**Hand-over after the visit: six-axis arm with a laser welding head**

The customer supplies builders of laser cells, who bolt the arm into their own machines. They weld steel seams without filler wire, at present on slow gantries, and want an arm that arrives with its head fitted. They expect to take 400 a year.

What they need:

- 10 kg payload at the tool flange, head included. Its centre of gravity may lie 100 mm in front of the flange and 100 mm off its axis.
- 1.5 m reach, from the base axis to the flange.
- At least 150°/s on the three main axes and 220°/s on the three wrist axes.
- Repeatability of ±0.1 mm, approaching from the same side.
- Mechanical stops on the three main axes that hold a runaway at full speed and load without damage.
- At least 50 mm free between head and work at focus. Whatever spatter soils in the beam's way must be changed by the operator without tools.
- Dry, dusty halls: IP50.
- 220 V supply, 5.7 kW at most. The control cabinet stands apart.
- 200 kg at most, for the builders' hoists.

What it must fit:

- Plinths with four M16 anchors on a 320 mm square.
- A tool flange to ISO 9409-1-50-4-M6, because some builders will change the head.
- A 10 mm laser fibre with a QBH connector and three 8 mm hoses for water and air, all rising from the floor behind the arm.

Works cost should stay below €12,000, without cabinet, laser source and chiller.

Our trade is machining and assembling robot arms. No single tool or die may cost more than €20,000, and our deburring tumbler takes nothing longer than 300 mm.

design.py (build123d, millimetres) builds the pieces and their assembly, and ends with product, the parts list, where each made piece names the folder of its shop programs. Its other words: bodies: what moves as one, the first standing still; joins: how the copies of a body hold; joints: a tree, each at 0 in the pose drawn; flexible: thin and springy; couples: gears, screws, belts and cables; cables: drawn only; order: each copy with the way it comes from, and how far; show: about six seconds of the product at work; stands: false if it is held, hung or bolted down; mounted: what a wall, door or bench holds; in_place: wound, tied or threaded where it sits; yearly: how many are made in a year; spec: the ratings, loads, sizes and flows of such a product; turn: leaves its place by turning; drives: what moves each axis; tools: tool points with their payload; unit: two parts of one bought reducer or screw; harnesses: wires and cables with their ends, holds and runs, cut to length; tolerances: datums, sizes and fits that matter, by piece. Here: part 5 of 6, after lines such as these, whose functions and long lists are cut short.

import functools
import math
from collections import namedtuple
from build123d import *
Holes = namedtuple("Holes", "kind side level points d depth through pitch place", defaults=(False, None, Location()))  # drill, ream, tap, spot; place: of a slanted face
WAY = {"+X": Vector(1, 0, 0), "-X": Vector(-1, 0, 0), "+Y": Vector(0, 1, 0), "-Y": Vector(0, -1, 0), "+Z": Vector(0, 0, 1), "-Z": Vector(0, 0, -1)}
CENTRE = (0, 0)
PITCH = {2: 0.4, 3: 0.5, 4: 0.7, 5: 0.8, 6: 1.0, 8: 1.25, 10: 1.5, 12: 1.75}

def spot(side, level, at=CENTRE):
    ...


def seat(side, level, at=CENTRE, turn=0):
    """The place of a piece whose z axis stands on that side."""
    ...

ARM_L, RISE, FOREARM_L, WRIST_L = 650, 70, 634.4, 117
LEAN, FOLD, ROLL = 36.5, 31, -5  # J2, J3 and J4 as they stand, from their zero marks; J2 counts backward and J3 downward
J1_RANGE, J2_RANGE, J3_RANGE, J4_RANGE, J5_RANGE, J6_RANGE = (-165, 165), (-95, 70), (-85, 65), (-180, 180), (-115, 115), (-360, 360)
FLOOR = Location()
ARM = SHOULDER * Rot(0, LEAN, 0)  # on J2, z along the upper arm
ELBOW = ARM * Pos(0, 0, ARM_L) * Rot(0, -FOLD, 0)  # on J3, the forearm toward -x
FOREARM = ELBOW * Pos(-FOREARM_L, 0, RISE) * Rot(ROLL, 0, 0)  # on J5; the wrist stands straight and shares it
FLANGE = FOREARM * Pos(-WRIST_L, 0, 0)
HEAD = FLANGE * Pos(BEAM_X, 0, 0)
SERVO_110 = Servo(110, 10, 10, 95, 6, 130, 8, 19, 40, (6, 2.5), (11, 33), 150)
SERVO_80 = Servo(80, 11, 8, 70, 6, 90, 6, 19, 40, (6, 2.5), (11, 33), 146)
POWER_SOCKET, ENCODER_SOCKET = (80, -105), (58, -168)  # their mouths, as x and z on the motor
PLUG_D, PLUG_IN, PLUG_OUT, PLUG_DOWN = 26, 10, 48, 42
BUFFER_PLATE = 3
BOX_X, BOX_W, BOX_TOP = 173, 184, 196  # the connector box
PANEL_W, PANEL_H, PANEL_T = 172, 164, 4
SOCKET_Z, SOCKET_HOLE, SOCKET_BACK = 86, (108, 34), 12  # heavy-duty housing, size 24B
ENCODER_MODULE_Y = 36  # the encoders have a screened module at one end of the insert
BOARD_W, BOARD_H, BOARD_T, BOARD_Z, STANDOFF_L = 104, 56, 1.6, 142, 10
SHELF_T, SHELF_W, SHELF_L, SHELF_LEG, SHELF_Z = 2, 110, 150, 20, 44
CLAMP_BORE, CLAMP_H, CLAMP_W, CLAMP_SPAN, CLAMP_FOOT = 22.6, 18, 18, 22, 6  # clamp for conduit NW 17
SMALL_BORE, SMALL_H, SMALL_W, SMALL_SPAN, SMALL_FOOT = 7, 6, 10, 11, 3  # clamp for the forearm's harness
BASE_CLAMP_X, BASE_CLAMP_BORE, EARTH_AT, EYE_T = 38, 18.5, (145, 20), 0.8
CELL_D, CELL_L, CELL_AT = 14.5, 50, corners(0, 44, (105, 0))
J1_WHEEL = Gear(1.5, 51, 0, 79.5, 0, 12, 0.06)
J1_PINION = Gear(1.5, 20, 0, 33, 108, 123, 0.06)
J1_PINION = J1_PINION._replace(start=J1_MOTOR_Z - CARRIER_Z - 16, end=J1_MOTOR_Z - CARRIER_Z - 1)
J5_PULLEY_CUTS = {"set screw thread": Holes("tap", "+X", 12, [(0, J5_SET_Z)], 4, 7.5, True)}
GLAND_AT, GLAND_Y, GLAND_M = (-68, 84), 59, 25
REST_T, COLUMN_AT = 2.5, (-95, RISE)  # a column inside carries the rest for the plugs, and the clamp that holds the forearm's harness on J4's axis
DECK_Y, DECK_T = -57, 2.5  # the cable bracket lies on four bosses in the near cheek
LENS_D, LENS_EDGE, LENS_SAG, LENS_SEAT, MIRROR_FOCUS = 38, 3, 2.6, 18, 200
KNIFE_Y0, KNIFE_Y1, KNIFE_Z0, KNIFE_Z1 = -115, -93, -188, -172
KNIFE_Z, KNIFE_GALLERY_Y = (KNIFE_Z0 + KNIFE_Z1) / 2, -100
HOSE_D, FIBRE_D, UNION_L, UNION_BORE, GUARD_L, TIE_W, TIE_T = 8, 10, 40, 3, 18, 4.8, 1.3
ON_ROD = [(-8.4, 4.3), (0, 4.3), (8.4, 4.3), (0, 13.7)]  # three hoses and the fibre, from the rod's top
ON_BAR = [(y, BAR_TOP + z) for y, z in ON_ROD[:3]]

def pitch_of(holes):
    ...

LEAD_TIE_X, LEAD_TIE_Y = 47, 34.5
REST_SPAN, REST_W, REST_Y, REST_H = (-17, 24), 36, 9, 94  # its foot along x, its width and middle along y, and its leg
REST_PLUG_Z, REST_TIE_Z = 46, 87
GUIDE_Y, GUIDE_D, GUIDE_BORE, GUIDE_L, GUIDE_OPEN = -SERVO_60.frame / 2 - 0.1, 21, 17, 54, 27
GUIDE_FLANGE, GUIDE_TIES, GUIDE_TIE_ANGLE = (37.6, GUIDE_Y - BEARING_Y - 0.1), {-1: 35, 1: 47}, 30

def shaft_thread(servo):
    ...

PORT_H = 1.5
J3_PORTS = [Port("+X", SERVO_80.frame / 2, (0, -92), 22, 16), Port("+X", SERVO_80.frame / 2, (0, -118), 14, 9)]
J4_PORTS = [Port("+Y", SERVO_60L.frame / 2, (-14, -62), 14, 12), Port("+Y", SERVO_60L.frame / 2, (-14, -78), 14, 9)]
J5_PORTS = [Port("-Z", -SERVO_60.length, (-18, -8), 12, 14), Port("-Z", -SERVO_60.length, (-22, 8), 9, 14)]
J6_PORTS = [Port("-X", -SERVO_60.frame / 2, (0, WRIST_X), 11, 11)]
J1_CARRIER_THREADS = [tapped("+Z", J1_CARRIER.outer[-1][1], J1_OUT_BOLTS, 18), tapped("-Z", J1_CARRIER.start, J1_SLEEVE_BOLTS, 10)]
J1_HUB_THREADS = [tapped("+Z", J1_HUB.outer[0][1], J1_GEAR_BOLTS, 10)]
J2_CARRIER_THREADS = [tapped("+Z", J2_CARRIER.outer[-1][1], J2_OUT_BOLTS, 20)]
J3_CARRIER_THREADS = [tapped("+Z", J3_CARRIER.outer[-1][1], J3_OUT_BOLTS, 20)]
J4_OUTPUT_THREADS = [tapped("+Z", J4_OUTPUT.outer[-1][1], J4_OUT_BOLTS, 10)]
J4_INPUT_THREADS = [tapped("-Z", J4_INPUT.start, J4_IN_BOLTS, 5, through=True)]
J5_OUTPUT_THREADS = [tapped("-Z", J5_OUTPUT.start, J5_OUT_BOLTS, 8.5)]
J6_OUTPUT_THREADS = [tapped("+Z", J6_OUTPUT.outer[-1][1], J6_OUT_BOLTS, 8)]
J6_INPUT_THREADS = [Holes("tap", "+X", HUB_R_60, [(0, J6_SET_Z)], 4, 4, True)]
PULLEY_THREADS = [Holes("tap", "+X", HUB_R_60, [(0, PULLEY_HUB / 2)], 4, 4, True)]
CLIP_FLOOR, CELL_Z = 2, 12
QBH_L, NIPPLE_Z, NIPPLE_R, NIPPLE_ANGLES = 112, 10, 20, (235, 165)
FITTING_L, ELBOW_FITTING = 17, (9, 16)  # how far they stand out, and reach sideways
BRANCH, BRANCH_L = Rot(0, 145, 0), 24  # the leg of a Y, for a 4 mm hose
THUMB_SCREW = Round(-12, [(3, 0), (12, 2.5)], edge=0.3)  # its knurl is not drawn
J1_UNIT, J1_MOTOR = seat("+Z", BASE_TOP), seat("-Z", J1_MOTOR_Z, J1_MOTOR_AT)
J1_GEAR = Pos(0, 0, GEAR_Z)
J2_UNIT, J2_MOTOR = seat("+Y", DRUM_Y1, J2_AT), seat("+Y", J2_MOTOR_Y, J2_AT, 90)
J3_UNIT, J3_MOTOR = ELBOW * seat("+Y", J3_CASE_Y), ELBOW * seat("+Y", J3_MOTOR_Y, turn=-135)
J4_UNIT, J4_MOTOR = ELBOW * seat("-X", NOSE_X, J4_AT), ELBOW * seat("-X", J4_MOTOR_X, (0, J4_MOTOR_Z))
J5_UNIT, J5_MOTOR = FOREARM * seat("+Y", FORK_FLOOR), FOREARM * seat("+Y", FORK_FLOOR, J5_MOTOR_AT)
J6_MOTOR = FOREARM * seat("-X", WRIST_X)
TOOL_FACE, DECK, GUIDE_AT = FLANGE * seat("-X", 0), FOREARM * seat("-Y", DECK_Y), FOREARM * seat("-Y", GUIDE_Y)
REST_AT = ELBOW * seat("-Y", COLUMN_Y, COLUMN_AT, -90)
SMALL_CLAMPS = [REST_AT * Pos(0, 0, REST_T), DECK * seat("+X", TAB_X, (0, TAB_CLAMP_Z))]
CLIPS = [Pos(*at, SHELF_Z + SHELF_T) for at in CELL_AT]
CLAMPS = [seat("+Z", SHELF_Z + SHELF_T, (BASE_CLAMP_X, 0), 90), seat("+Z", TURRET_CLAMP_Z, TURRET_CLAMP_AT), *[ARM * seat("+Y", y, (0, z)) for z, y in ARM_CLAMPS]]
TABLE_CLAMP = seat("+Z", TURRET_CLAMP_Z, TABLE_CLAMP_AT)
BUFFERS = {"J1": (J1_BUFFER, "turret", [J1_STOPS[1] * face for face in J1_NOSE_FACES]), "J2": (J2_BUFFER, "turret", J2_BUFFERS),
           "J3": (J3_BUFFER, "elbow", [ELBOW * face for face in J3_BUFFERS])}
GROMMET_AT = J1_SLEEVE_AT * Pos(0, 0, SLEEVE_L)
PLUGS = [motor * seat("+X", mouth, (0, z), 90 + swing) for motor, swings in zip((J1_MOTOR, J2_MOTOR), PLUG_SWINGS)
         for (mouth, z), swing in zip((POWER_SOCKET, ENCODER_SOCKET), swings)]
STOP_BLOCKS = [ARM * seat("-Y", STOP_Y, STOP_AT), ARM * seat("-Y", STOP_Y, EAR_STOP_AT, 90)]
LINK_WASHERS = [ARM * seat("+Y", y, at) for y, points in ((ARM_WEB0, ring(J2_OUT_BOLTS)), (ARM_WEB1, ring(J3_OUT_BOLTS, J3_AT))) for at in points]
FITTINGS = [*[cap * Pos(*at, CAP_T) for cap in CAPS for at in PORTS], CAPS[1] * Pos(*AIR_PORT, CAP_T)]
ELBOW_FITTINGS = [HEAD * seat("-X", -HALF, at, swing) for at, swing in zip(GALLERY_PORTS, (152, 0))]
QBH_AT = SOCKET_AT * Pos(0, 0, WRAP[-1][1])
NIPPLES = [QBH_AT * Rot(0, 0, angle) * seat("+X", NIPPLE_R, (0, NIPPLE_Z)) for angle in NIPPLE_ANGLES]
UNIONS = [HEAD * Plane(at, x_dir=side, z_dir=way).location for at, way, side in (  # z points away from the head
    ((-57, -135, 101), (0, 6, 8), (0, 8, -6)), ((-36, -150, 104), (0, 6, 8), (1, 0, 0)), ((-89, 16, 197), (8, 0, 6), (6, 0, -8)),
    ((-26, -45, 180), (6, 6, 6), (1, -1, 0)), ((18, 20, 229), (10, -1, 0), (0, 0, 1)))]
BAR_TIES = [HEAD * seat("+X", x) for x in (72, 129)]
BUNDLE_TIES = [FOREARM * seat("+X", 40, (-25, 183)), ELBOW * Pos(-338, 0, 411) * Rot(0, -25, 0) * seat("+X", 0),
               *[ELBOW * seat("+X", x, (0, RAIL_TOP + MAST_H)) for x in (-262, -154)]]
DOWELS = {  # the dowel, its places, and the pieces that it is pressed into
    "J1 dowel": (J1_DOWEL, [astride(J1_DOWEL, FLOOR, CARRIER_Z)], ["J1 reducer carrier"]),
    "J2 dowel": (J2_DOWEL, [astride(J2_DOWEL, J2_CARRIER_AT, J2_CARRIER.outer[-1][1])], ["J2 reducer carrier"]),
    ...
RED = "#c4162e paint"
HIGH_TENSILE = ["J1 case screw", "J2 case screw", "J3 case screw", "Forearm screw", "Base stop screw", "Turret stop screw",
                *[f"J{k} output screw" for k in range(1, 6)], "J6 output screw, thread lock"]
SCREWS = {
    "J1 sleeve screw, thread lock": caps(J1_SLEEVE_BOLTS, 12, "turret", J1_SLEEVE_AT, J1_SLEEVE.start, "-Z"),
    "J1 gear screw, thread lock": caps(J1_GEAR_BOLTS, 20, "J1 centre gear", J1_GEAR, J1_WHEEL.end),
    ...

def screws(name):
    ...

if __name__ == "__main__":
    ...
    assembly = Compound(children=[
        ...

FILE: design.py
        *screws("Connector plate screw"),  # Connector plate screw
        *screws("Base clamp screw"),  # Base clamp screw
        *screws("Turret clamp screw"),  # Turret clamp screw
        *screws("Table clamp screw"),  # Table clamp screw
        *screws("Arm clamp screw"),  # Arm clamp screw
        *screws("Elbow cover screw"),  # Elbow cover screw
        *screws("Lid screw"),  # Lid screw
        *screws("Mark screw"),  # Mark screw
        *screws("Near cover screw"),  # Near cover screw
        *screws("Far cover screw"),  # Far cover screw
        *screws("Rod foot screw, thread lock"),  # Rod foot screw, thread lock
        *screws("Lifting bar screw, thread lock"),  # Lifting bar screw, thread lock
        *screws("Adapter screw"),  # Adapter screw
        *screws("Bar screw, thread lock"),  # Bar screw, thread lock
        *screws("Tie screw"),  # Tie screw
        *screws("Sole screw"),  # Sole screw
        *screws("Fibre socket screw"),  # Fibre socket screw
        *screws("Gallery plug, sealant"),  # Gallery plug, sealant
        *screws("Knee cap screw"),  # Knee cap screw
        *screws("End cap screw"),  # End cap screw
        *screws("Outlet screw"),  # Outlet screw
        *screws("Holder screw"),  # Holder screw
        *screws("Front post screw"),  # Front post screw
        *screws("Rear post screw"),  # Rear post screw
        *screws("Knife screw"),  # Knife screw
        *screws("Air gallery plug, sealant"),  # Air gallery plug, sealant
        *screws("Cross plug, sealant"),  # Cross plug, sealant
        *screws("Shield screw"),  # Shield screw
        *screws("Block screw"),  # Block screw
        *screws("Back plate screw"),  # Back plate screw
    ])


# ---------------------------------------------------------------- the product
def point(frame, *xyz):
    return [round(v, 3) for v in (frame * Pos(*xyz)).position]


def move(frame, *xyz):
    return [round(v, 3) for v in (frame * Pos(*xyz)).position - frame.position]


def heading(frame, *xyz):
    return [round(v, 6) for v in ((frame * Pos(*xyz)).position - frame.position).normalized()]


def copies(name, count=None):
    return [f"{name}-{k + 1}" for k in range(count or len(SCREWS[name].places))]


def one(*names):
    return [name if name[-1].isdigit() else f"{name}-1" for name in names]


def body(name, *members):
    return one(*members) + [copy for screw, kind in SCREWS.items() if kind.body == name for copy in copies(screw)]


def made(material, finish, *names):
    return {name: {"folder": name.lower().replace(" ", "_"), "material": material, "finish": finish} for name in names}


def thread(male, d, pitch, start, end):
    return {"male": male, "d": d, "pitch": pitch, "from": list(start), "to": list(end)}


def bought(name, material, finish, grams, holes=(), threads=()):
    listed = [thread(False, h.d, pitch_of(h), spot(h.side, h.level, at), spot(h.side, h.level, at) - WAY[h.side] * h.depth) for h in holes for at in h.points]
    return {"bought": name, "material": material, "finish": finish, "grams": grams, **({"threads": [*listed, *threads]} if listed or threads else {})}


def hinge(name, parent, child, frame, axis, limits=None, stands=0):
    joint = {"name": name, "type": "hinge", "on": parent, "moves": child, "at": point(frame, 0, 0, 0), "axis": heading(frame, *axis)}
    return {**joint, "range": [limit - stands for limit in limits]} if limits else joint


def put(names, frame=None, side="+Z", travel=60):
    return {"put": one(*names) if names[0][0] != "@" else names, **({"from": heading(frame, *WAY[side]), "travel": travel} if frame is not None else {})}


def drive_in(*names):
    return [put(copies(name), SCREWS[name].places[0], travel=SCREWS[name].length + 12) for name in names]


def group(name, frame, side, travel, *steps):
    """Built aside, and then brought in."""
    return [{"group": name, "steps": list(steps)}, put(["@" + name], frame, side, travel)]


def fits(cuts, datum, *names, position=0.05):
    """The seats of a casting. Those of a reducer and its motor are bored in one set-up."""
    seats = [(list(spot(cut.side, cut.level, cut.at) - WAY[cut.side] * 0.7 * cut.depth), cut.w) for cut in map(cuts.get, names)]
    return {"general": "ISO 2768-mK", "datums": [list(datum), seats[0][0]],
            "features": [{"at": at, "d": d, "size": "H7", "position": position, "ra": 1.6} for at, d in seats]}


def fit_buffers(axis):
    faces = BUFFERS[axis][2]
    screws = copies(f"{axis} buffer screw, thread lock")
    return [step for k, face in enumerate(faces) for step in (put([f"{axis} buffer-{k + 1}"], face, travel=10), put(screws[2 * k:2 * k + 2], face, travel=45))]


def press_in(name):
    _, places, into = DOWELS[name]
    return put(copies(name, len(into)), places[0], "+Z", 30)


X, Y, Z = (1, 0, 0), (0, 1, 0), (0, 0, 1)
SERVO = "AC servo motor {} frame, 220 V {} W, {} N m, 3000 rpm, with 24 V brake {} N m and 17-bit absolute encoder"
OIL_SEAL = ", oil seal on the shaft"  # of the motors whose shafts stand in a reducer's grease
LARGE_MOTOR, J3_SERVO, J4_SERVO = SERVO.format(110, 1800, 6, 10) + OIL_SEAL, SERVO.format(80, 1000, 3.2, 4) + OIL_SEAL, SERVO.format(60, 400, 1.27, 1.5)
J5_SERVO, J6_SERVO = (SERVO.format(60, 200, 0.64, 1.3) + leads for leads in (", sockets at the rear", ", flying leads" + OIL_SEAL))
J1_RATIO, J2_RATIO, J3_RATIO, WAVE_RATIO = 36.75, 101, 81, 50
J1_REDUCER = f"cycloidal reducer, hollow, size 100C, {J1_RATIO} to 1, 980 N m, with angular contact main bearings and a grease port in its case"
J2_REDUCER = f"cycloidal reducer, size 80E, {J2_RATIO} to 1, 784 N m, with angular contact main bearings"
J3_REDUCER = f"cycloidal reducer, size 42N, {J3_RATIO} to 1, 412 N m, with angular contact main bearings"
J4_REDUCER = f"strain wave reducer, hollow unit 25, {WAVE_RATIO} to 1, 39 N m, with crossed roller bearing"
J5_REDUCER = f"strain wave reducer, high-torque hat type, simple unit 20, {WAVE_RATIO} to 1, 33 N m, with crossed roller bearing, input shaft and a seat for its pilot bearing"
J6_REDUCER = f"strain wave reducer, high-torque hat type, simple unit 17, {WAVE_RATIO} to 1, 21 N m, with crossed roller bearing"
J1_BALLS, J5_BALLS = "ball bearing 6807, open, 35 x 47 x 7", "sealed ball bearing 6806-2RS, 30 x 42 x 7"
GEAR_BALLS, PILOT_BALLS, CAP_BALLS = "ball bearing 6810, open, 50 x 65 x 7", "ball bearing 688, open, 8 x 16 x 5", "ball bearing 6802, open, 15 x 24 x 5"
FIBRE_CONNECTOR = "laser fibre connector QBH, water-cooled, with spring guard"
UNION_NAMES = ["Branch union-1", "Reducing union-1", "Branch union-2", *copies("Hose union", 2)]


# ---------------------------------------------------------------- wiring
def end(on, by, frame, at, out, row=None, **more):
    return {"on": on, "by": by, "at": point(frame, *at), "out": heading(frame, *out), **({"row": heading(frame, *row)} if row else {}), **more}


def hold(frame, at, along, **more):
    return {"at": point(frame, *at), "along": heading(frame, *along), **more}


def led(frame, *points):
    return [point(frame, *p) for p in points]


def covered(cover, *via):
    return {"via": list(via), "cover": cover}


def on_board(ref):
    return {"board": "Encoder board-1", "ref": ref, "keyed": "label"}


def motor_plug(k):
    return end(f"Large motor-{k // 2 + 1}", "M23 7", PLUGS[k], (PLUG_DOWN, 0, PLUG_OUT), X, drawn=f"Motor plug-{k + 1}", amps=25, keyed="key position of the insert")


def socket_end(y, z, pitch, row=Y):
    return end("Base socket-1", "solder", FLOOR, (BOX_X + PANEL_T - SOCKET_BACK, y, SOCKET_Z + z), (-1, 0, 0), row, pitch=pitch)


def port_end(motor, by, frame, port, row, **more):
    return end(f"{motor}-1", by, frame, spot(port.side, port.level, port.at) + WAY[port.side] * PORT_H, WAY[port.side], row, **more)


AXES = range(1, 7)
WINDINGS = {1: (1.5, 6), 2: (1.5, 6), 3: (1.5, 4.4), 4: (0.34, 2.5), 5: (0.25, 1.5), 6: (0.25, 1.5)}  # mm2 and amps
ENCODER_CABLE, DATA_PAIR = (f"{pairs}x2x0.14 screened twisted-pair robot cable" for pairs in (3, 1))
SCREEN = ("SCREEN", "clear", 0)  # the screen's drain wire; the board earths it on its standoffs


def power_cores(k):
    phases = [(f"{phase}{k}", colour, WINDINGS[k][1]) for phase, colour in zip("UVW", ("red", "white", "black"))]
    return [*phases, ("PE", "green-yellow", 0), (f"BRAKE{k}+", "brown", 0.5), (f"BRAKE{k}-", "blue", 0.5)]


def encoder_cores(k):
    return [("ENC_5V", "red", 0.11), ("GND", "black", 0.11), (f"SD{k}+", "blue", 0.02), (f"SD{k}-", "violet", 0.02), ("VBAT", "orange", 0.001), ("GND", "brown", 0.001), SCREEN]


def cable(kind, start, finish, cores, first=1, last=1):
    """first and last are the pins of its first core, at its two ends."""
    return {"kind": kind, "from": start, "to": finish, "cores": [[net, str(first + k), str(last + k), colour, amps] for k, (net, colour, amps) in enumerate(cores)]}


def wires(size, start, finish, cores, first=1, last=1):
    return [[net, f"{start}.{first + k}", f"{finish}.{last + k}", f"{size} {colour}", amps] for k, (net, colour, amps) in enumerate(cores)]


def power_wire(k):
    return f"{WINDINGS[k][0]} mm2 PTFE flex 600 V"


WRIST_PLUGS = {"power": ("Micro-Fit 2x3", -1), "encoder": ("Nano-Fit 2x4", 1)}  # J6's leads join the forearm's harness on the bracket
WRIST_PLUG_X, WRIST_PLUG_Y, PLUG_H = 78, 31, 5.5
# The forearm's harness joins the arm's under the elbow's cover. With these two plugs parted and its clamp open, J4's belt passes over its end.
ELBOW_PLUGS = {"power": ("Micro-Fit 2x6", -10), "encoder": ("Nano-Fit 2x7", 10)}
WRIST_AXES = {5: 0, 6: 1}  # their turn in those plugs


def rail_plug(name, way, mates):
    by, hand = WRIST_PLUGS[name]
    return end("Cable bracket-1", by, DECK, (WRIST_PLUG_X, hand * WRIST_PLUG_Y, DECK_T + PLUG_H), (way, 0, 0), Y, mates=mates, fitted_in_place=True)


def rest_plug(name, way, mates):
    by, y = ELBOW_PLUGS[name]
    return end("Plug rest-1", by, REST_AT, (REST_SPAN[1] - REST_T - PLUG_H, REST_Y + y, REST_PLUG_Z), (0, 0, way), Y, mates=mates, fitted_in_place=True)


ARM_HARNESS = {
    "name": "Arm", "after": "Motor plug-4",
    "ends": {
        **{f"drive {k}": socket_end(22 * ((k - 1) % 3) - 38, 12 * ((k - 1) // 3) - 6, 3) for k in AXES},
        **{f"board {k}": on_board(f"J{k}") for k in AXES},
        **{name: motor_plug(k) for k, name in enumerate(("power 1", "encoder 1", "power 2", "encoder 2"))},
        # The housings of these plugs are pushed on over their crimped contacts once the harness is drawn in.
        "power 3": port_end("J3 motor", "Mega-Fit 2x3", J3_MOTOR, J3_PORTS[0], Y, fitted_in_place=True),
        "power 4": port_end("J4 motor", "Micro-Fit 2x3", J4_MOTOR, J4_PORTS[0], X, fitted_in_place=True),
        "encoder 3": port_end("J3 motor", "JST PHD 8", J3_MOTOR, J3_PORTS[1], Y, keyed="label", fitted_in_place=True),
        "encoder 4": port_end("J4 motor", "JST PHD 8", J4_MOTOR, J4_PORTS[1], X, keyed="label", fitted_in_place=True),
        **{f"wrist {name}": rest_plug(name, -1, f"Forearm.{name}") for name in ELBOW_PLUGS},
    },
    "holds": {
        "shelf": hold(CLAMPS[0], (0, 0, CLAMP_H), Y, by="Harness clamp-1"),
        **{name: hold(clamp, (0, 0, CLAMP_H), Y, by=f"Conduit clamp-{k}") for k, (name, clamp) in enumerate(zip(("turret", "low", "high"), CLAMPS[1:]), 1)},
        "table": hold(TABLE_CLAMP, (0, 0, CLAMP_H), Y, by="Harness clamp-2"),
        "gland": hold(ELBOW * seat("+Y", GLAND_Y, GLAND_AT), (0, 0, 8), (0, 0, -1), by="Conduit gland-1"),
        "grommet": hold(GROMMET_AT, (0, 0, -2.5), Z, by="J1 grommet-1"),
    },
    "runs": [
        *[[f"drive {k}", 135, "shelf"] for k in AXES],
        *[[f"board {k}", 165 if k < 4 else 150, "shelf"] for k in AXES],
        # The bundle lies in an open turn inside the base, which winds and unwinds with J1.
        covered("sleeve", "shelf", 470, *led(FLOOR, (-60, -20, 66), (-95, 20, 95), (-50, 45, 130), (-5, 10, 175), (0, 0, 215)), "grommet", 74, "table"),
        covered("sleeve", "table", 300, *led(FLOOR, (40, 78, 400), (105, 25, 395), (128, -42, 420)), "power 1"),
        ["table", 270, *led(FLOOR, (20, 76, 410), (80, 50, 450), (106, 5, 500)), "encoder 1"],
        covered("sleeve", "table", 225, *led(FLOOR, (-25, 70, 385), (-66, 40, 370), (-80, -25, 360)), "power 2"),
        ["table", 255, *led(FLOOR, (-20, 72, 398), (-58, 48, 400), (-82, 0, 385), (-110, -52, 382)), "encoder 2"],
        covered("sleeve", "table", 59, "turret"),
        covered("conduit 17", "turret", 540, *led(FLOOR, (10, 185, 385), (-70, 262, 425), (-108, 255, 540)), "low"),
        covered("conduit 17", "low", 196, "high"),
        covered("conduit 17", "high", 500, *led(ARM, (0, 190, 560), (-25, 228, 650), (-85, 185, 682)), "gland"),
        covered("sleeve", "gland", 180, *led(ELBOW, (-70, -40, 72)), "power 3"),
        ["gland", 225, *led(ELBOW, (-80, -70, 72)), "encoder 3"],
        covered("sleeve", "gland", 110, *led(ELBOW, (-66, 15, 76), (-55, -10, 72)), "power 4"),
        ["gland", 230, *led(ELBOW, (-68, 0, 80), (-58, -40, 66), (-35, -30, 60)), "encoder 4"],
        ["gland", 115, "wrist power"],
        ["gland", 110, "wrist encoder"],
    ],
    # Power and brakes run in loose wires, which bear the twist of J1.
    "wires": [*[wire for k in AXES[:4] for wire in wires(power_wire(k), f"drive {k}", f"power {k}", power_cores(k))],
              *[wire for k, n in WRIST_AXES.items() for wire in wires(power_wire(k), f"drive {k}", "wrist power", power_cores(k), last=1 + 6 * n)]],
    "cables": [*[cable(ENCODER_CABLE, f"board {k}", f"encoder {k}", encoder_cores(k)) for k in AXES[:4]],
               *[cable(ENCODER_CABLE, f"board {k}", "wrist encoder", encoder_cores(k), last=1 + 7 * n) for k, n in WRIST_AXES.items()]],
}


def data_pair(k):
    pair = cable(DATA_PAIR, "encoder", f"encoder {k}", encoder_cores(k), 1 + 7 * WRIST_AXES[k])
    return {**pair, "d": 2.9, "cores": [core for core in pair["cores"] if core[0].startswith(("SD", SCREEN[0]))]}


# J4 twists this harness 500 degrees a metre, so it has no jacket: its wires lie loose, and only each data pair is screened, in a cable that bears 690.
FOREARM_HARNESS = {
    "name": "Forearm", "after": "Motor plug-4",
    "ends": {
        **{name: rest_plug(name, 1, f"Arm.wrist {name}") for name in ELBOW_PLUGS},
        "power 5": port_end("J5 motor", "Micro-Fit 2x3", J5_MOTOR, J5_PORTS[0], Y, fitted_in_place=True, after="@J5 motor"),
        "encoder 5": port_end("J5 motor", "JST PHD 8", J5_MOTOR, J5_PORTS[1], Y, fitted_in_place=True, after="@J5 motor"),
        **{f"{name} 6": rail_plug(name, 1, f"J6 {name}.plug") for name in WRIST_PLUGS},
    },
    "holds": {
        "rest": hold(REST_AT, (REST_SPAN[1] - REST_T - 3.7, REST_Y, REST_TIE_Z), Z, tie="Plug rest-1"),
        **{name: hold(clamp, (0, 0, SMALL_H), Y, by=f"Small clamp-{k}") for k, (name, clamp) in enumerate(zip(("elbow", "fork"), SMALL_CLAMPS), 1)},
    },
    "runs": [
        *[[name, 37, "rest"] for name in ELBOW_PLUGS],
        ["rest", 165, *led(ELBOW, (-88, -102, 68), (-88, -75, 88), (-74, -22, 76)), "elbow"],
        ["elbow", 450, *led(ELBOW, (-125, 0, RISE), (-195, 0, RISE)), *led(FOREARM, (300, 0, 0), (205, 6, 0), (168, -14, 0)), "fork"],
        ["fork", 85, *led(FOREARM, (132, -86, 8)), "power 5"],
        ["fork", 90, *led(FOREARM, (132, -86, -8)), "encoder 5"],
        *[["fork", 100, *led(DECK, (138, 14 * hand, 28)), f"{name} 6"] for name, (_, hand) in WRIST_PLUGS.items()],
    ],
    "wires": [*[wire for k, n in WRIST_AXES.items() for wire in wires(power_wire(k), "power", f"power {k}", power_cores(k), 1 + 6 * n)],
              *[wire for k, n in WRIST_AXES.items() for wire in wires("AWG26 PTFE flex", "encoder", f"encoder {k}", encoder_cores(k), 1 + 7 * n)
                if not wire[0].startswith(("SD", SCREEN[0]))]],
    "cables": [data_pair(k) for k in WRIST_AXES],
}


def wrist_harness(name, cover, size, cores):
    """J6's flying leads: up the guide, to which they are tied, and round it in an open turn that winds and unwinds with J5."""
    hand = WRIST_PLUGS[name][1]
    grommet, z = spot(J6_PORTS[0].side, J6_PORTS[0].level - PORT_H, J6_PORTS[0].at), GUIDE_TIES[hand]
    turn = [(x, hand * y, z) for x, y in ((10, -15), (-10, -24), (-30, -6), (-25, 24), (2, 38))]
    return {
        "name": f"J6 {name}", "after": "@cable bracket",
        "ends": {"motor": end("J6 motor-1", "lead", J6_MOTOR, grommet + (0, -2.5 * hand, 0), (-1, 0, 0), Z, pitch=1.2), "plug": rail_plug(name, -1, f"Forearm.{name} 6")},
        "holds": {"guide": hold(GUIDE_AT * Rot(0, 0, hand * GUIDE_TIE_ANGLE), (GUIDE_D / 2 + 1.9, 0, z), (0, -hand, 0), tie="J5 cable guide-1"),
                  "rail": hold(DECK, (LEAD_TIE_X, hand * LEAD_TIE_Y, DECK_T + 2), X, tie="Cable bracket-1")},
        "runs": [covered(cover, "motor", z + 24, *led(GUIDE_AT, (-2, 3 * hand, z - 12), (-5, 9 * hand, z - 2), (1, 13 * hand, z)), "guide", 185, *led(GUIDE_AT, *turn), "rail"),
                 ["rail", 24, "plug"]],
        "wires": wires(size, "motor", "plug", cores),
    }


# The encoder's leads are twisted in pairs, and their braid is a screen of tinned copper.
WRIST_HARNESSES = [wrist_harness("power", "sleeve", "AWG24 PTFE flex 600 V", power_cores(6)), wrist_harness("encoder", "grey braid", "AWG26 PTFE flex", encoder_cores(6))]
LINK_CORES = [("+5V", "red", 0.7), ("GND", "black", 0.7), *[core for k in AXES for core in encoder_cores(k)[2:4]], SCREEN]
LINK_HARNESS = {
    "name": "Encoder link", "after": "Harness clamp-1",
    "ends": {"socket": socket_end(ENCODER_MODULE_Y, 0, 1.8, Z), "board": on_board("J7")},
    "runs": [covered("twisted", "socket", 75, "board")],
    "wires": wires("AWG24", "socket", "board", LINK_CORES),
}
EARTH_HARNESS = {
    "name": "Earth", "after": "Harness clamp-1",
    "ends": {"socket": socket_end(48, 11, 3), "frame": end("Earth screw-1", "ring M4", FLOOR, (*EARTH_AT, SHELF_Z + SHELF_T), (-1, 0, 0), Z)},
    "runs": [["socket", 135, *led(FLOOR, (125, 52, 90), (108, 30, 62)), "frame"]],
    "wires": wires("1.5 mm2", "socket", "frame", [("PE", "green-yellow", 0)]),
}
CELL_HARNESSES = [{
    "name": f"Cell {k}", "after": "Harness clamp-1",
    "ends": {"cell": end(f"Backup cell-{k}", "lead", clip, (-CELL_L / 2, 0, CELL_Z), (-1, 0, 0), Y), "board": on_board(f"J{7 + k}")},
    "runs": [{"via": ["cell", 160, *led(clip, (-36, 0, 30), (0, 0, 72)), "board"], "cover": "twisted"}],
    "wires": wires("AWG26", "cell", "board", [(f"CELL{k}", "red", 0.001), ("GND", "black", 0.001)]),
} for k, clip in enumerate(CLIPS, 1)]


def hose(name, start, finish, length, *points, d=6, guard=False):
    way = ["a", length, *led(HEAD, *points), "b"]
    return {"name": name, "ends": {"a": start, "b": finish}, "runs": [covered("grey spiral", *way) if guard else way],
            "cables": [{"kind": f"PU hose {d} mm white", "d": d, "from": "a", "to": "b"}]}


def fitting(k):
    return end(f"Hose fitting-{k}", "fitting", FITTINGS[k - 1], (0, 0, FITTING_L), Z)


def angle_fitting(k):
    return end(f"Angle fitting-{k}", "fitting", ELBOW_FITTINGS[k - 1], (ELBOW_FITTING[1], 0, ELBOW_FITTING[0]), X)


def union(k):
    return end(UNION_NAMES[k - 1], "fitting", UNIONS[k - 1], (0, 0, -UNION_L / 2), (0, 0, -1))


def branch(k):
    return end(UNION_NAMES[k - 1], "fitting", UNIONS[k - 1] * BRANCH, (0, 0, BRANCH_L), Z)


def nipple(k):
    return end("Fibre connector-1", "fitting", NIPPLES[k - 1], (0, 0, 0), Z)

# Water, with an inhibitor for aluminium and copper, runs through the outlet mirror, the block and the knee mirror in turn; a branch cools the fibre's connector.
HEAD_HOSES = [
    hose("Water in", fitting(4), union(1), 262, (4, -185, -60), (-34, -180, 11), guard=True),
    hose("Water to block", fitting(3), angle_fitting(1), 200, (-14, -162, -135), (-30, -140, -162), (-37, -104, -137)),
    hose("Water to knee", angle_fitting(2), fitting(1), 210, (-44, 40, -135), (-50, 90, -135), (-22, 96, -122)),
    hose("Water out", fitting(2), union(3), 420, (4, 100, -85), (-18, 98, 2), (-15, 78, 66), (-30, 52, 102), (-64, 35, 124), (-110, 20, 152), guard=True),
    hose("Air", fitting(5), union(2), 275, (10, -180, -108), (6, -198, -49), (-21, -192, 8)),
    hose("Connector in", branch(1), nipple(1), 170, (-52, -115, 50), (-40, -65, 62), d=4),
    hose("Connector out", nipple(2), branch(3), 130, (-60, 16, 112), (-92, 16, 140), d=4),
]


def flow(of, bar, inlet, outlet, clear):
    return {"of": of, "bar": bar, "in": inlet, "out": outlet, "bore": clear}


MOUTHS = [point(place, 0, 0, FITTING_L - 1) for place in FITTINGS] + [point(place, ELBOW_FITTING[1] - 1, 0, ELBOW_FITTING[0]) for place in ELBOW_FITTINGS]
MOUTHS += [point(place, 0, 0, -1) for place in NIPPLES]
FLOWS = [*[flow("water", 3, MOUTHS[a], MOUTHS[b], 2) for a, b in ((3, 2), (5, 6), (0, 1), (7, 8))], flow("air", 4, MOUTHS[4], point(HEAD, 4, KNIFE_Y1 - 1, KNIFE_Z), 1.2)]


def through(name, frame, *points):
    """Points of a line on one body; the first and the last only give it its way."""
    return [[name, point(frame, *b), heading(frame, *((Vector(c) - b).normalized() + (Vector(b) - a).normalized()))] for a, b, c in zip(points, points[1:], points[2:])]


def along(name, frame, *points):
    return [[name, point(frame, *p), heading(frame, *Z)] for p in points]


def overhead(k):
    return [p for name, tie in zip(("forearm", "elbow", "elbow", "elbow"), BUNDLE_TIES) for p in along(name, tie, (*ON_ROD[k], 0))]


def clear_hose(*points):
    return {"d": HOSE_D, "finish": "#dfe3e4 plastic", "through": list(points)}


def in_union(k, side):
    """A hose's end, pushed home."""
    return along("tool", UNIONS[k - 1], *sorted((0, 0, side * z) for z in (2, UNION_L / 2)))


def supply_hose(k, *floor):
    y = 12 + 9 * k
    return clear_hose(
        *[p for tie in BAR_TIES for p in along("tool", tie, (*ON_BAR[k], 0))], *overhead(k),
        *through("elbow", ELBOW, (-86, y, 404), (-20 + 6 * k, y, 344), (22 + 10 * k, y, 252), (56 + 9 * k, y, 143), (116, y, 15), (165, y, -60)),
        *through("base", FLOOR, (345, y, 1010), *floor))


FIBRE = {"d": FIBRE_D, "finish": "#ecd23c plastic", "through": [
    *along("tool", QBH_AT, (0, 0, QBH_L), (0, 0, QBH_L + GUARD_L)),
    *through("tool", HEAD, (-3, -18, 268), (-2, -80, 274), (36, -140, 238), (78, -150, 205), (130, -112, 187), (186, -52, 190), (228, -25, 197)), *overhead(3),
    *through("elbow", ELBOW, (-154, 0, 429), (-75, 0, 410), (7, 0, 352), (73, 0, 257), (106, 0, 149), (117, 0, 18), (135, 0, -150)),
    *through("base", FLOOR, (335, 0, 1010), (347, 0, 849), (399, 0, 715), (486, 0, 558), (536, 0, 407), (585, 0, 150), (660, 0, 30), (760, 0, 8), (900, 0, 6), (1150, 0, 6), (1300, 0, 6))]}
SUPPLY_HOSES = [
    *[clear_hose(*in_union(a, 1), *in_union(b, -1)) for a, b in ((1, 4), (3, 5))],
    *[clear_hose(*in_union(k, 1), *along("tool", BAR_TIES[0], (*at, 0))) for k, at in zip((4, 2, 5), ON_BAR)],
    supply_hose(0, (359, 14, 844), (367, 14, 692), (402, 14, 530), (470, 18, 440), (570, 30, 330), (650, 40, 120), (730, 40, 25), (820, 40, 7), (940, 40, 5), (1150, 40, 5), (1300, 40, 5)),
    supply_hose(1, (455, 45, 835), (610, 80, 742), (758, 120, 675), (855, 160, 545), (915, 185, 180), (980, 195, 35), (1060, 200, 8), (1150, 200, 5), (1300, 200, 5)),
    supply_hose(2, (468, 55, 848), (618, 90, 766), (762, 130, 700), (868, 172, 560), (928, 200, 180), (990, 210, 35), (1065, 215, 8), (1150, 215, 5), (1300, 215, 5)),
]

product = {
    "name": "Six-axis industrial robot arm with laser head",
    "yearly": 400,
    "pieces": {
        **made("cast iron", "black paint", "Base"),
        **made("ductile iron", RED, "Turret"),  # EN-GJS-500-7
        **made("aluminium A356", RED, "Upper arm", "Elbow housing", "Forearm", "Wrist body"),  # ordered from the foundry in temper T6
        **made("ABS", "#1c1c20 plastic", "Elbow cover", "Rear lid", "Wrist cover"),
        **made("rubber NBR", "black rubber", "Wrist gasket"),
        **made("case-hardening steel 16MnCr5", "steel", "J1 centre gear", "J1 pinion"),
        **made("acetal (POM)", "white plastic", "J1 cable sleeve", "J4 cable sleeve"),
        **made("alloy steel 42CrMo4", "blackened steel", "J1 stop block"),
        **made("steel C45", "blackened steel", "J3 stop block", "J5 trunnion", "Lifting bar"),
        **made("steel C45", "nickel", "Tool flange"),
        **made("aluminium 6061-T6", "black anodised", "J4 ring", "J5 input cap", "J6 plate", "Head adapter"),
        **made("aluminium 6061-T6", "aluminium", "Head back plate", "Top block", "Lens block", "Mirror block",
               "Outlet block", "Window drawer", "Knee cap", "End cap", "Post holder", "Air knife", "Lens spacer"),
        **made("copper", "copper", "Shield"),
        **made("stainless steel 304", "stainless steel", "Shield post", "Air pipe", "Zero mark", "Hose rod", "Hose rod foot"),
        **made("mild steel S235", "zinc steel", "J4 motor plate", "J5 motor plate", "Cable shelf", "Cable bracket", "Plug rest"),
        **made("PA12", "white plastic", "J5 cable guide"),
        **made("mild steel S235", "black paint", "Connector plate"),
        **made("mild steel S235", "#667082 paint", "Hose bar"),
        **made("FR4", "green", "Encoder board"),
        "Large motor": bought(LARGE_MOTOR, "aluminium", "#151517 paint", 5600,
                              threads=[thread(True, 22, 1, (mouth + PLUG_IN, 0, z), (mouth, 0, z)) for mouth, z in (POWER_SOCKET, ENCODER_SOCKET)]),
        "Large motor rotor": bought(LARGE_MOTOR, "steel", "steel", 1900, shaft_thread(SERVO_110)),
        "J3 motor": bought(J3_SERVO, "aluminium", "#151517 paint", 2500),
        "J3 motor rotor": bought(J3_SERVO, "steel", "steel", 1000, shaft_thread(SERVO_80)),
        "J4 motor": bought(J4_SERVO, "aluminium", "#151517 paint", 1150),
        "J4 motor rotor": bought(J4_SERVO, "steel", "steel", 400),
        "J5 motor": bought(J5_SERVO, "aluminium", "#151517 paint", 850),
        "J5 motor rotor": bought(J5_SERVO, "steel", "steel", 300),
        "J6 motor": bought(J6_SERVO, "aluminium", "#151517 paint", 850),
        "J6 motor rotor": bought(J6_SERVO, "steel", "steel", 300),
        "J1 reducer case": bought(J1_REDUCER, "alloy steel", "blackened steel", 6500),
        "J1 reducer carrier": bought(J1_REDUCER, "alloy steel", "steel", 12500, J1_CARRIER_THREADS),
        "J1 reducer input": bought(J1_REDUCER, "alloy steel", "steel", 390, J1_HUB_THREADS),
        "J2 reducer case": bought(J2_REDUCER, "alloy steel", "blackened steel", 3300),
        "J2 reducer carrier": bought(J2_REDUCER, "alloy steel", "blackened steel", 8300, J2_CARRIER_THREADS),
        "J2 input gear": bought(J2_REDUCER, "alloy steel", "steel", 200),
        "J3 reducer case": bought(J3_REDUCER, "alloy steel", "blackened steel", 1700),
        "J3 reducer carrier": bought(J3_REDUCER, "alloy steel", "blackened steel", 3800, J3_CARRIER_THREADS),
        "J3 input gear": bought(J3_REDUCER, "alloy steel", "steel", 200),
        "J4 reducer case": bought(J4_REDUCER, "alloy steel", "grey steel", 1430),
        "J4 reducer output": bought(J4_REDUCER, "bearing steel", "steel", 420, J4_OUTPUT_THREADS),
        "J4 reducer input": bought(J4_REDUCER, "alloy steel", "steel", 150, J4_INPUT_THREADS),
        "J5 reducer case": bought(J5_REDUCER, "alloy steel", "grey steel", 330),
        "J5 reducer output": bought(J5_REDUCER, "bearing steel", "steel", 270, J5_OUTPUT_THREADS),
        "J5 reducer input": bought(J5_REDUCER, "alloy steel", "steel", 95),
        "J6 reducer case": bought(J6_REDUCER, "alloy steel", "blackened steel", 400),
        "J6 reducer output": bought(J6_REDUCER, "bearing steel", "steel", 170, J6_OUTPUT_THREADS),
        "J6 wave generator": bought(J6_REDUCER, "alloy steel", "steel", 85, J6_INPUT_THREADS),
        "J4 motor pulley": bought("timing pulley 3 mm pitch, 38 teeth, flanged, bore 14, keyway", "aluminium", "aluminium", 35, PULLEY_THREADS),
        "J5 motor pulley": bought("timing pulley 3 mm pitch, 30 teeth, flanged, bore 14, keyway", "aluminium", "aluminium", 24, PULLEY_THREADS),
        "J4 driven pulley": bought("timing pulley 3M, 3 mm pitch, 54 teeth, bored 29 and drilled to order", "aluminium", "aluminium", 38),
        "J5 driven pulley": bought("timing pulley 3M, 3 mm pitch, 40 teeth, bore 10, keyway", "aluminium", "aluminium", 35, J5_PULLEY_CUTS.values()),
        "J4 belt": {**bought("timing belt 3M, 3 mm pitch, 8 wide, 267 long, 89 teeth", "rubber", "black rubber", 5), "flexible": True},
        "J5 belt": {**bought("timing belt 3M, 3 mm pitch, 8 wide, 351 long, 117 teeth", "rubber", "black rubber", 6), "flexible": True},
        "J1 lip seal": bought("rotary shaft seal 176 x 200 x 10", "rubber NBR", "black rubber", 90),
        "J1 lower lip seal": bought("rotary shaft seal 176 x 190 x 8", "rubber NBR", "black rubber", 55),
        "J2 lip seal": bought("rotary shaft seal 160 x 182 x 9", "rubber NBR", "black rubber", 70),
        "J3 lip seal": bought("rotary shaft seal 112 x 130 x 8", "rubber NBR", "black rubber", 40),
        "J5 lip seal": bought("rotary shaft seal 15 x 21 x 3", "rubber NBR", "black rubber", 1),
        "J1 case O-ring": {"bought": "ORING 195x3"},
        "J2 case O-ring": {"bought": "ORING 181x3"},
        "J3 case O-ring": {"bought": "ORING 125x3"},
        "Large motor O-ring": {"bought": "ORING 91.5x2"},
        "J3 motor O-ring": {"bought": "ORING 66.5x2"},
        "Sleeve O-ring": {"bought": "ORING 39.5x1.5"},
        "Sleeve foot O-ring": {"bought": "ORING 41.5x1.5"},
        "Carrier O-ring": {"bought": "ORING 33x2"},
        "Air pipe O-ring": {"bought": "ORING 4x1.5"},
        "J5 cap O-ring": {"bought": "ORING 66x1.5"},
        "J6 O-ring": {"bought": "ORING 50x1.5"},
        "Lens O-ring": {"bought": "ORING 33x2"},
        "Window O-ring": {"bought": "ORING 26x2"},
        "Mirror O-ring": {"bought": "ORING 27x1.5"},
        "J1 bearing inner ring": bought(J1_BALLS, "bearing steel", "steel", 12),
        "J1 bearing outer ring": bought(J1_BALLS, "bearing steel", "steel", 17),
        "J5 bearing inner ring": bought(J5_BALLS, "bearing steel", "steel", 10),
        "J5 bearing outer ring": bought(J5_BALLS, "bearing steel", "steel", 16),
        "Gear bearing inner ring": bought(GEAR_BALLS, "bearing steel", "steel", 18),
        "Gear bearing outer ring": bought(GEAR_BALLS, "bearing steel", "steel", 34),
        "Pilot bearing inner ring": bought(PILOT_BALLS, "bearing steel", "steel", 1.6),
        "Pilot bearing outer ring": bought(PILOT_BALLS, "bearing steel", "steel", 2.4),
        "Cap bearing inner ring": bought(CAP_BALLS, "bearing steel", "steel", 3),
        "Cap bearing outer ring": bought(CAP_BALLS, "bearing steel", "steel", 4),
        **{f"{axis} buffer": bought(f"polyurethane block buffer {b.w} x {b.h} x {b.length}, 95 Shore A, on a steel plate", "TPU", "#c3c84a plastic",
                                    round(b.w * b.h * (b.length + 5.5 * BUFFER_PLATE) / 900)) for axis, (b, _, _) in BUFFERS.items()},
        "J1 grommet": bought("split cable grommet, for a 36 hole and a 20 bundle", "rubber EPDM", "black rubber", 10),
        "Thumb screw": bought("knurled thumb screw DIN 653 M3 x 12", "stainless steel", "stainless steel", 3, threads=[thread(True, 3, PITCH[3], (0, 0, 0), (0, 0, THUMB_SCREW.start))]),
        "Lug pad": bought("rubber pad 26 x 18 x 4 with stud M6 x 10", "rubber NBR", "black rubber", 5, threads=[thread(True, 6, PITCH[6], (0, 0, 0), (0, 0, -10))]),
        # The clamps open on a hinge, and are drawn shut
        "Conduit clamp": bought("conduit clamp NW 17, two screws", "PA6", "black plastic", 16),
        "Harness clamp": bought("cable clamp 18.5, two screws", "PA6", "black plastic", 14),
        "Small clamp": bought("cable clamp 7, two screws", "PA6", "black plastic", 2),
        "Conduit gland": bought("conduit gland NW 17, M25 x 1.5, with strain relief", "PA6", "black plastic", 14, threads=[thread(True, GLAND_M, 1.5, (0, 0, 0), (0, 0, -11))]),
        "Core plug": bought("rubber hole plug 36", "rubber EPDM", "black rubber", 5),
        "Motor plug": bought("circular motor plug, angled, 7 poles, 500 V 25 A, with coupling nut", "aluminium", "#1d1f1e paint", 85, threads=[thread(False, 22, 1, (0, 0, 0), (0, 0, PLUG_IN))]),
        "Base socket": bought("heavy-duty connector, bulkhead housing 24B, with modules of 9 pins 830 V 40 A, 12 pins 830 V 10 A and 17 pins 160 V 10 A, "
                              "and a screened module of 20 pins", "aluminium", "grey paint", 340),
        "Standoff": bought("hexagon standoff M3 x 10, male and female", "brass", "brass", 2, [Holes("tap", "+Z", STANDOFF_L, [CENTRE], 3, 6)],
                           [thread(True, 3, PITCH[3], (0, 0, 0), (0, 0, -PANEL_T))]),
        "Backup cell": bought("encoder backup cell ER14505, 3.6 V, primary, with leads", "steel", "#1f6fc4 plastic", 19),
        "Cell clip": bought("clip for a 14.5 mm cell", "PA6", "white plastic", 2),
        "Lens": bought("collimating lens 38, aspheric, fused silica, coated, f 100", "glass", "clear", 10),
        "Mirror": bought("laser mirror 36, flat, 45 degrees, diamond-turned copper, gold-coated, water-cooled", "copper", "brass", 200),
        "Focusing mirror": bought(f"laser mirror 36, off-axis paraboloid f {MIRROR_FOCUS}, diamond-turned copper, gold-coated, water-cooled", "copper", "brass", 200),
        "Fibre socket": bought("fibre receiver QBH, with bayonet, locking ring and interlock contacts, flange 47", "stainless steel", "stainless steel", 170),
        "Dust wrap": {**bought("masking tape 24 wide, wound on", "paper", "#dcd6c4 plastic", 2), "flexible": True},
        "Window": bought("protective window 30 x 2, fused silica", "glass", "clear", 3),
        "Fibre guard": bought(FIBRE_CONNECTOR, "TPU", "#e8902a plastic", 3),
        "Reducing union": bought("push-in hose union, 8 to 6 mm", "acetal (POM)", "#ecebe4 plastic", 7),
        "Branch union": bought("push-in Y union, 8 to 6 and 4 mm", "acetal (POM)", "#ecebe4 plastic", 9),
        "Hose union": bought("push-in hose union, 8 mm", "acetal (POM)", "#ecebe4 plastic", 7),
        **{name: {**bought(f"cable tie 4.8 x {length}", "PA6", "black plastic", 1), "flexible": True}
           for name, length in (("Bar tie", 200), ("Rod tie", 160), ("Bundle tie", 120))},
        "Fibre connector": bought(FIBRE_CONNECTOR, "stainless steel", "chrome", 150),
        "Hose fitting": bought("push-in fitting M5, 6 mm hose, straight", "brass", "nickel", 7, threads=[thread(True, 5, PITCH[5], (0, 0, 0), (0, 0, -3.5))]),
        "Angle fitting": bought("push-in fitting M5, 6 mm hose, swivel elbow", "brass", "nickel", 12, threads=[thread(True, 5, PITCH[5], (0, 0, 0), (0, 0, -3.5))]),
        "Tool dowel": {"bought": "ISO2338 6x12"},
        "Mirror dowel": {"bought": "ISO2338 2x6"},
        "Clamp nut": {"bought": "ISO4032 M5"},
        "Earth nut": {"bought": "CLINCH M4"},
        "Clip nut": {"bought": "CLINCH M3"},
        "Washer": {"bought": "ISO7089 M6"},
        "Link washer": {"bought": "ISO7089 M10 300 HV", "material": "steel", "finish": "zinc steel"},
        **{name: bought(f"diamond locating pin {dowel.d} x {dowel.length}, hardened, shank m6, head g6", "bearing steel", "steel",
                        round(dowel.d ** 2 * dowel.length / 200, 1)) if dowel.diamond
           else {"bought": f"ISO2338 {dowel.d}x{dowel.length}"} for name, (dowel, _, _) in DOWELS.items()},
        **{name: {"bought": f"{kind.standard} M{kind.m}x{kind.length}" + " 12.9" * (name in HIGH_TENSILE),
                  "finish": "zinc flake steel" if name in HIGH_TENSILE else kind.finish} for name, kind in SCREWS.items()},
    },
    "bodies": {
        "base": body("base", "Base", "J1 reducer case"),
        "turret": body("turret", "Turret", "J1 reducer carrier", "J1 cable sleeve", "Sleeve O-ring", "Sleeve foot O-ring", *copies("Large motor", 2),
                       *copies("Large motor O-ring", 2), *copies("Motor plug", 4), "J2 reducer case", "J2 lip seal", "J2 case O-ring", "J1 stop block-2",
                       *copies("J1 buffer", 2), *copies("J2 buffer", 2), "J1 grommet", "Gear bearing outer ring",
                       "Conduit clamp-1", "Harness clamp-2", "J1 dowel", "J1 bearing outer ring", "Lug pad"),
        "upper arm": body("upper arm", "Upper arm", "J2 reducer carrier", "J3 reducer carrier", *copies("Carrier O-ring", 2), *copies("J3 stop block", 2), "Core plug",
                          "Conduit clamp-2", "Conduit clamp-3", "J2 dowel", "J3 dowel", *copies("Link washer", len(LINK_WASHERS))),
        "elbow": body("elbow", "Elbow housing", "J3 reducer case", "J3 lip seal", "J3 case O-ring", "J3 motor", "J3 motor O-ring", "Conduit gland", "Elbow cover",
                      "Rear lid", "Zero mark", "J4 reducer case", "J4 belt", "J4 motor", "J4 motor plate", *copies("Washer", 2),
                      "Washer-4", "Washer-5", "Lifting bar", "Plug rest", "Small clamp-1", *copies("J3 buffer", 2), "Hose rod", "Hose rod foot", *copies("Rod tie", 2), "Bundle tie-2"),
        "forearm": body("forearm", "Forearm", "J4 reducer output", "J4 ring", "J4 cable sleeve", "J5 reducer case", "J5 belt", "J5 motor", "J5 motor plate",
                        "J5 input cap", "J5 lip seal", "J5 cap O-ring", "Cap bearing outer ring",
                        "J5 trunnion", "J5 bearing inner ring", *copies("Wrist gasket", 2), *copies("Wrist cover", 2), "Bundle tie-1", "J4 dowel", "Forearm dowel",
                        "Cable bracket", "Small clamp-2"),
        "wrist": body("wrist", "Wrist body", "J5 reducer output", "Pilot bearing outer ring", "J5 bearing outer ring", "J5 cable guide",
                      "J6 plate", *copies("J6 O-ring", 2), "J6 motor", "J6 reducer case", "J5 dowel", "Plate dowel", "Plate pin"),
        "tool": body("tool", "Tool flange", "J6 reducer output", "Tool dowel", "Head adapter", "Hose bar", "Head back plate", "Top block", "Lens block", "Mirror block",
                     "Lens", "Lens O-ring", "Window O-ring", "Window drawer", *copies("Thumb screw", 2), "Lens spacer", "Fibre socket", "Dust wrap",
                     "Fibre connector", "Mirror", "Focusing mirror", *copies("Mirror O-ring", 2),
                     "J6 dowel", *copies("Cap dowel", 2), *copies("Mirror dowel", 2), "Knee cap", "End cap", *copies("Hose fitting", 5),
                     *copies("Angle fitting", 2), "Outlet block", "Window",
                     "Post holder", *copies("Shield post", 2), "Air knife", "Air pipe", "Air pipe O-ring", "Shield", "Fibre guard", *UNION_NAMES, *copies("Bar tie", 2)),
        "J1 centre gear": body("J1 centre gear", "J1 centre gear", "J1 reducer input", "Gear bearing inner ring"),
        "J1 rotor": body("J1 rotor", "Large motor rotor-1", "J1 pinion", "J1 bearing inner ring"),
        "J2 rotor": body("J2 rotor", "Large motor rotor-2", "J2 input gear"),
        "J3 rotor": body("J3 rotor", "J3 motor rotor", "J3 input gear"),
        "J4 input": body("J4 input", "J4 reducer input", "J4 driven pulley"),
        "J4 rotor": body("J4 rotor", "J4 motor rotor", "J4 motor pulley"),
        "J5 input": body("J5 input", "J5 reducer input", "J5 driven pulley", "Pilot bearing inner ring", "Cap bearing inner ring"),
        "J5 rotor": body("J5 rotor", "J5 motor rotor", "J5 motor pulley"),
        "J6 rotor": body("J6 rotor", "J6 motor rotor", "J6 wave generator"),
    },
    "joins": [
        *[[f"J{k} lip seal-1", f"J{k} reducer case-1", "press"] for k in (1, 2, 3)],
        ["J1 lower lip seal-1", "J1 reducer case-1", "press"],
        ["J5 lip seal-1", "J5 input cap-1", "press"],
        ["J1 grommet-1", "J1 cable sleeve-1", "press"],
        ["Gear bearing inner ring-1", "J1 centre gear-1", "press"],
        *[[f"{name} bearing inner ring-1", "J5 reducer input-1", "press"] for name in ("Pilot", "Cap")],
        *[[f"{name}-{k}", f"{piece}-1", "press"] for name, (_, _, into) in DOWELS.items() for k, piece in enumerate(into, 1)],
        ["J1 bearing inner ring-1", "J1 pinion-1", "press"],
        ["Dust wrap-1", "Fibre socket-1", "glue"],
        *[[f"Backup cell-{k}", f"Cell clip-{k}", "clamp"] for k in (1, 2)],
        *[[nut, "Cable shelf-1", "press"] for nut in ("Earth nut-1", *copies("Clip nut", 2))],
        ["Core plug-1", "Upper arm-1", "press"],
        ["J5 bearing inner ring-1", "J5 trunnion-1", "press"],
        ["Tool dowel-1", "Tool flange-1", "press"],
        ["Mirror dowel-1", "Knee cap-1", "press"],
        ["Mirror dowel-2", "End cap-1", "press"],
        ["Hose rod-1", "Hose rod foot-1", "weld"],  # TIG, all round
        ["Air pipe-1", "Air knife-1", "glue"],
        *[[f"Bar tie-{k}", "Hose bar-1", "tie"] for k in (1, 2)],
        *[[f"Rod tie-{k}", "Hose rod-1", "tie"] for k in (1, 2)],
    ],
    "joints": [
        hinge("J1", "base", "turret", J1_UNIT, Z, J1_RANGE),
        hinge("J2", "turret", "upper arm", J2_UNIT, Z, J2_RANGE, LEAN),
        hinge("J3", "upper arm", "elbow", J3_UNIT, (0, 0, -1), J3_RANGE, FOLD),
        # The ranges are the bare arm's. The hoses are 492 long from bar to rod, so with them on, the controller keeps J5 between 0 and +45,
        # J4 within 60 of its zero and the head's roll (J4 + J6) within 30; the hoses then span 472 at most
        hinge("J4", "elbow", "forearm", J4_UNIT, (0, 0, -1), J4_RANGE, ROLL),
        hinge("J5", "forearm", "wrist", FOREARM, Y, J5_RANGE),
        hinge("J6", "wrist", "tool", FLANGE, X, J6_RANGE),
        hinge("J1 centre gear", "turret", "J1 centre gear", J1_GEAR, Z),
        hinge("J1 rotor", "turret", "J1 rotor", J1_MOTOR, (0, 0, -1)),
        hinge("J2 rotor", "turret", "J2 rotor", J2_MOTOR, Z),
        hinge("J3 rotor", "elbow", "J3 rotor", J3_MOTOR, (0, 0, -1)),
        hinge("J4 input", "elbow", "J4 input", J4_UNIT, (0, 0, -1)),
        hinge("J4 rotor", "elbow", "J4 rotor", J4_MOTOR, (0, 0, -1)),
        hinge("J5 input", "forearm", "J5 input", J5_UNIT, Z),
        hinge("J5 rotor", "forearm", "J5 rotor", J5_MOTOR, Z),
        hinge("J6 rotor", "wrist", "J6 rotor", J6_MOTOR, (0, 0, -1)),
    ],
    "couples": [
        # J1's motor rides on the carrier, and sees one turn less than the base does.
        {"follows": "J1 centre gear", "drive": "J1", "ratio": J1_RATIO - 1, "between": one("J1 reducer input", "J1 reducer carrier"), "unit": True},
        {"follows": "J1 rotor", "drive": "J1 centre gear", "ratio": -J1_WHEEL.teeth / J1_PINION.teeth, "between": one("J1 pinion", "J1 centre gear")},
        {"follows": "J2 rotor", "drive": "J2", "ratio": J2_RATIO, "between": one("J2 input gear", "J2 reducer carrier"), "unit": True},
        {"follows": "J3 rotor", "drive": "J3", "ratio": -J3_RATIO, "between": one("J3 input gear", "J3 reducer carrier"), "unit": True},
        {"follows": "J4 input", "drive": "J4", "ratio": -WAVE_RATIO, "between": one("J4 reducer input", "J4 reducer output"), "unit": True},
        {"follows": "J4 rotor", "drive": "J4 input", "between": one("J4 motor pulley", "J4 driven pulley"), "belt": "J4 belt-1"},
        {"follows": "J5 input", "drive": "J5", "ratio": -WAVE_RATIO, "between": one("J5 reducer input", "J5 reducer output"), "unit": True},
        {"follows": "J5 rotor", "drive": "J5 input", "between": one("J5 motor pulley", "J5 driven pulley"), "belt": "J5 belt-1"},
        {"follows": "J6 rotor", "drive": "J6", "ratio": -WAVE_RATIO, "between": one("J6 wave generator", "J6 reducer output"), "unit": True},
    ],
    "drives": [
        {"joint": "J1", "by": one("Large motor-1", "Large motor rotor-1"), "rated": 437, "peak": 1310, "speed": 190, "brake": True},
        {"joint": "J2", "by": one("Large motor-2", "Large motor rotor-2"), "rated": 485, "peak": 1450, "speed": 173, "brake": True},
        {"joint": "J3", "by": one("J3 motor", "J3 motor rotor"), "rated": 207, "peak": 620, "speed": 223, "brake": True},
        {"joint": "J4", "by": one("J4 motor", "J4 motor rotor"), "rated": 39, "peak": 98, "speed": 250, "brake": True},
        {"joint": "J5", "by": one("J5 motor", "J5 motor rotor"), "rated": 32.8, "peak": 73, "speed": 270, "brake": True},
        {"joint": "J6", "by": one("J6 motor", "J6 motor rotor"), "rated": 21, "peak": 44, "speed": 336, "brake": True},
    ],
    "tools": [{"on": "Tool flange-1", "at": point(FLANGE, 0, 0, 0), "payload_kg": 10}],
    # The cabinet takes 220 V, 5.7 kVA, and reaches the arm through the base socket. Its stop buttons cut the drives' supply and let the brakes fall in.
    #   Windings: one servo module an axis, 220 V; J1 and J2 6 A (18 A for a second), J3 4.4 A (13 A), on the socket's 40 A contacts; J4 2.5 A (7.5 A),
    #             J5 and J6 1.5 A (4.5 A), on its 10 A contacts; wires "drive n" to "power n", with PE.
    #   Brakes:   24 V, 3 A from the cabinet's brake relay board, 0.5 A each, on the last two wires of the same plugs.
    #   Encoders: 5 V, 0.7 A from the servo modules, by the socket's screened module, the encoder link and the board's fuse; cables "board n" to "encoder n",
    #             RS-485 on twisted pairs, each screen on pin 7.
    #   Backup:   3.6 V, under 1 mA from two cells through the board's diodes and second fuse, so that one can be changed while the other holds the count.
    # The fibre and the three hoses come with the laser source and its chiller; they hang free between their ties, and end on the floor
    "cables": [FIBRE, *SUPPLY_HOSES],
    "harnesses": [ARM_HARNESS, FOREARM_HARNESS, *WRIST_HARNESSES, LINK_HARNESS, EARTH_HARNESS, *CELL_HARNESSES, *HEAD_HOSES],
    "order": [
        put(["Base"]), put(["Washer-3"], FLOOR), *drive_in("Bonding screw"),
        *group("J1 reducer", FLOOR, "+Z", 80,
               put(["J1 reducer case", "J1 reducer carrier"]), put(["J1 lip seal"], FLOOR), put(["J1 lower lip seal"], FLOOR, "-Z"),
               put(copies("J1 case O-ring", 2), FLOOR, "-Z"), press_in("J1 dowel"),
               # The reducer's input gear comes loose, and stands on the press's table while the bearing goes on.
               *group("centre gear", FLOOR, "+Z", 60,
                      put(["J1 reducer input"]), put(["J1 centre gear"], FLOOR), *drive_in("J1 gear screw, thread lock"),
                      put(["Gear bearing inner ring", "Gear bearing outer ring"], FLOOR)),
               put(["Sleeve foot O-ring"], FLOOR, "-Z"), put(["J1 cable sleeve"], FLOOR, "-Z", 120), *drive_in("J1 sleeve screw, thread lock"), put(["Sleeve O-ring"], FLOOR)),
        put(["J1 stop block-1"], FLOOR), *drive_in("J1 case screw", "Base stop screw"),
        # The turret is bedded on the carrier in liquid gasket, which keeps the grease from its bolt holes and is not drawn
        *group("turret", FLOOR, "+Z", 100, put(["Turret"]), put(["J1 stop block-2"], FLOOR, "-Z"), *drive_in("Turret stop screw"), *fit_buffers("J1"), *fit_buffers("J2")),
        *drive_in("J1 output screw"),
        *group("J1 motor", J1_MOTOR, "-Z", 130,
               put(["Large motor-1", "Large motor rotor-1"]), put(["Large motor O-ring-1"], J1_MOTOR),
               *group("J1 pinion", J1_MOTOR, "+Z", 60, put(["J1 pinion"]), put(["J1 bearing inner ring", "J1 bearing outer ring"], J1_MOTOR)),
               *drive_in("J1 pinion screw, thread lock")),
        *drive_in("J1 motor screw", "J1 grease plug, sealant", "J1 outlet plug, sealant"),
        *group("J2 reducer", J2_UNIT, "+Z", 60,
               put(["J2 reducer case", "J2 reducer carrier"]), put(["J2 lip seal"], J2_UNIT), put(["J2 case O-ring"], J2_UNIT, "-Z"), press_in("J2 dowel")),
        *drive_in("J2 case screw"),
        *group("J2 motor", J2_MOTOR, "-Z", 100,
               put(["Large motor-2", "Large motor rotor-2"]), put(["Large motor O-ring-2"], J2_MOTOR), put(["J2 input gear"], J2_MOTOR), *drive_in("J2 gear screw, thread lock")),
        *drive_in("J2 motor screw", "J2 grease plug, sealant"), put(["Lug pad"], FLOOR, travel=20),
        *group("upper arm", ARM, "+Y", 80,
               put(["Upper arm"]), put(copies("J3 stop block", 2), STOP_BLOCKS[0]), *drive_in("Stop block screw"), put(["Core plug"], ARM, "+Y"),
               put(copies("Carrier O-ring", 2), ARM, "-Y")),
        put(copies("Link washer", len(LINK_WASHERS)), ARM, "+Y"), *drive_in("J2 output screw", "J2 outlet plug, sealant"),
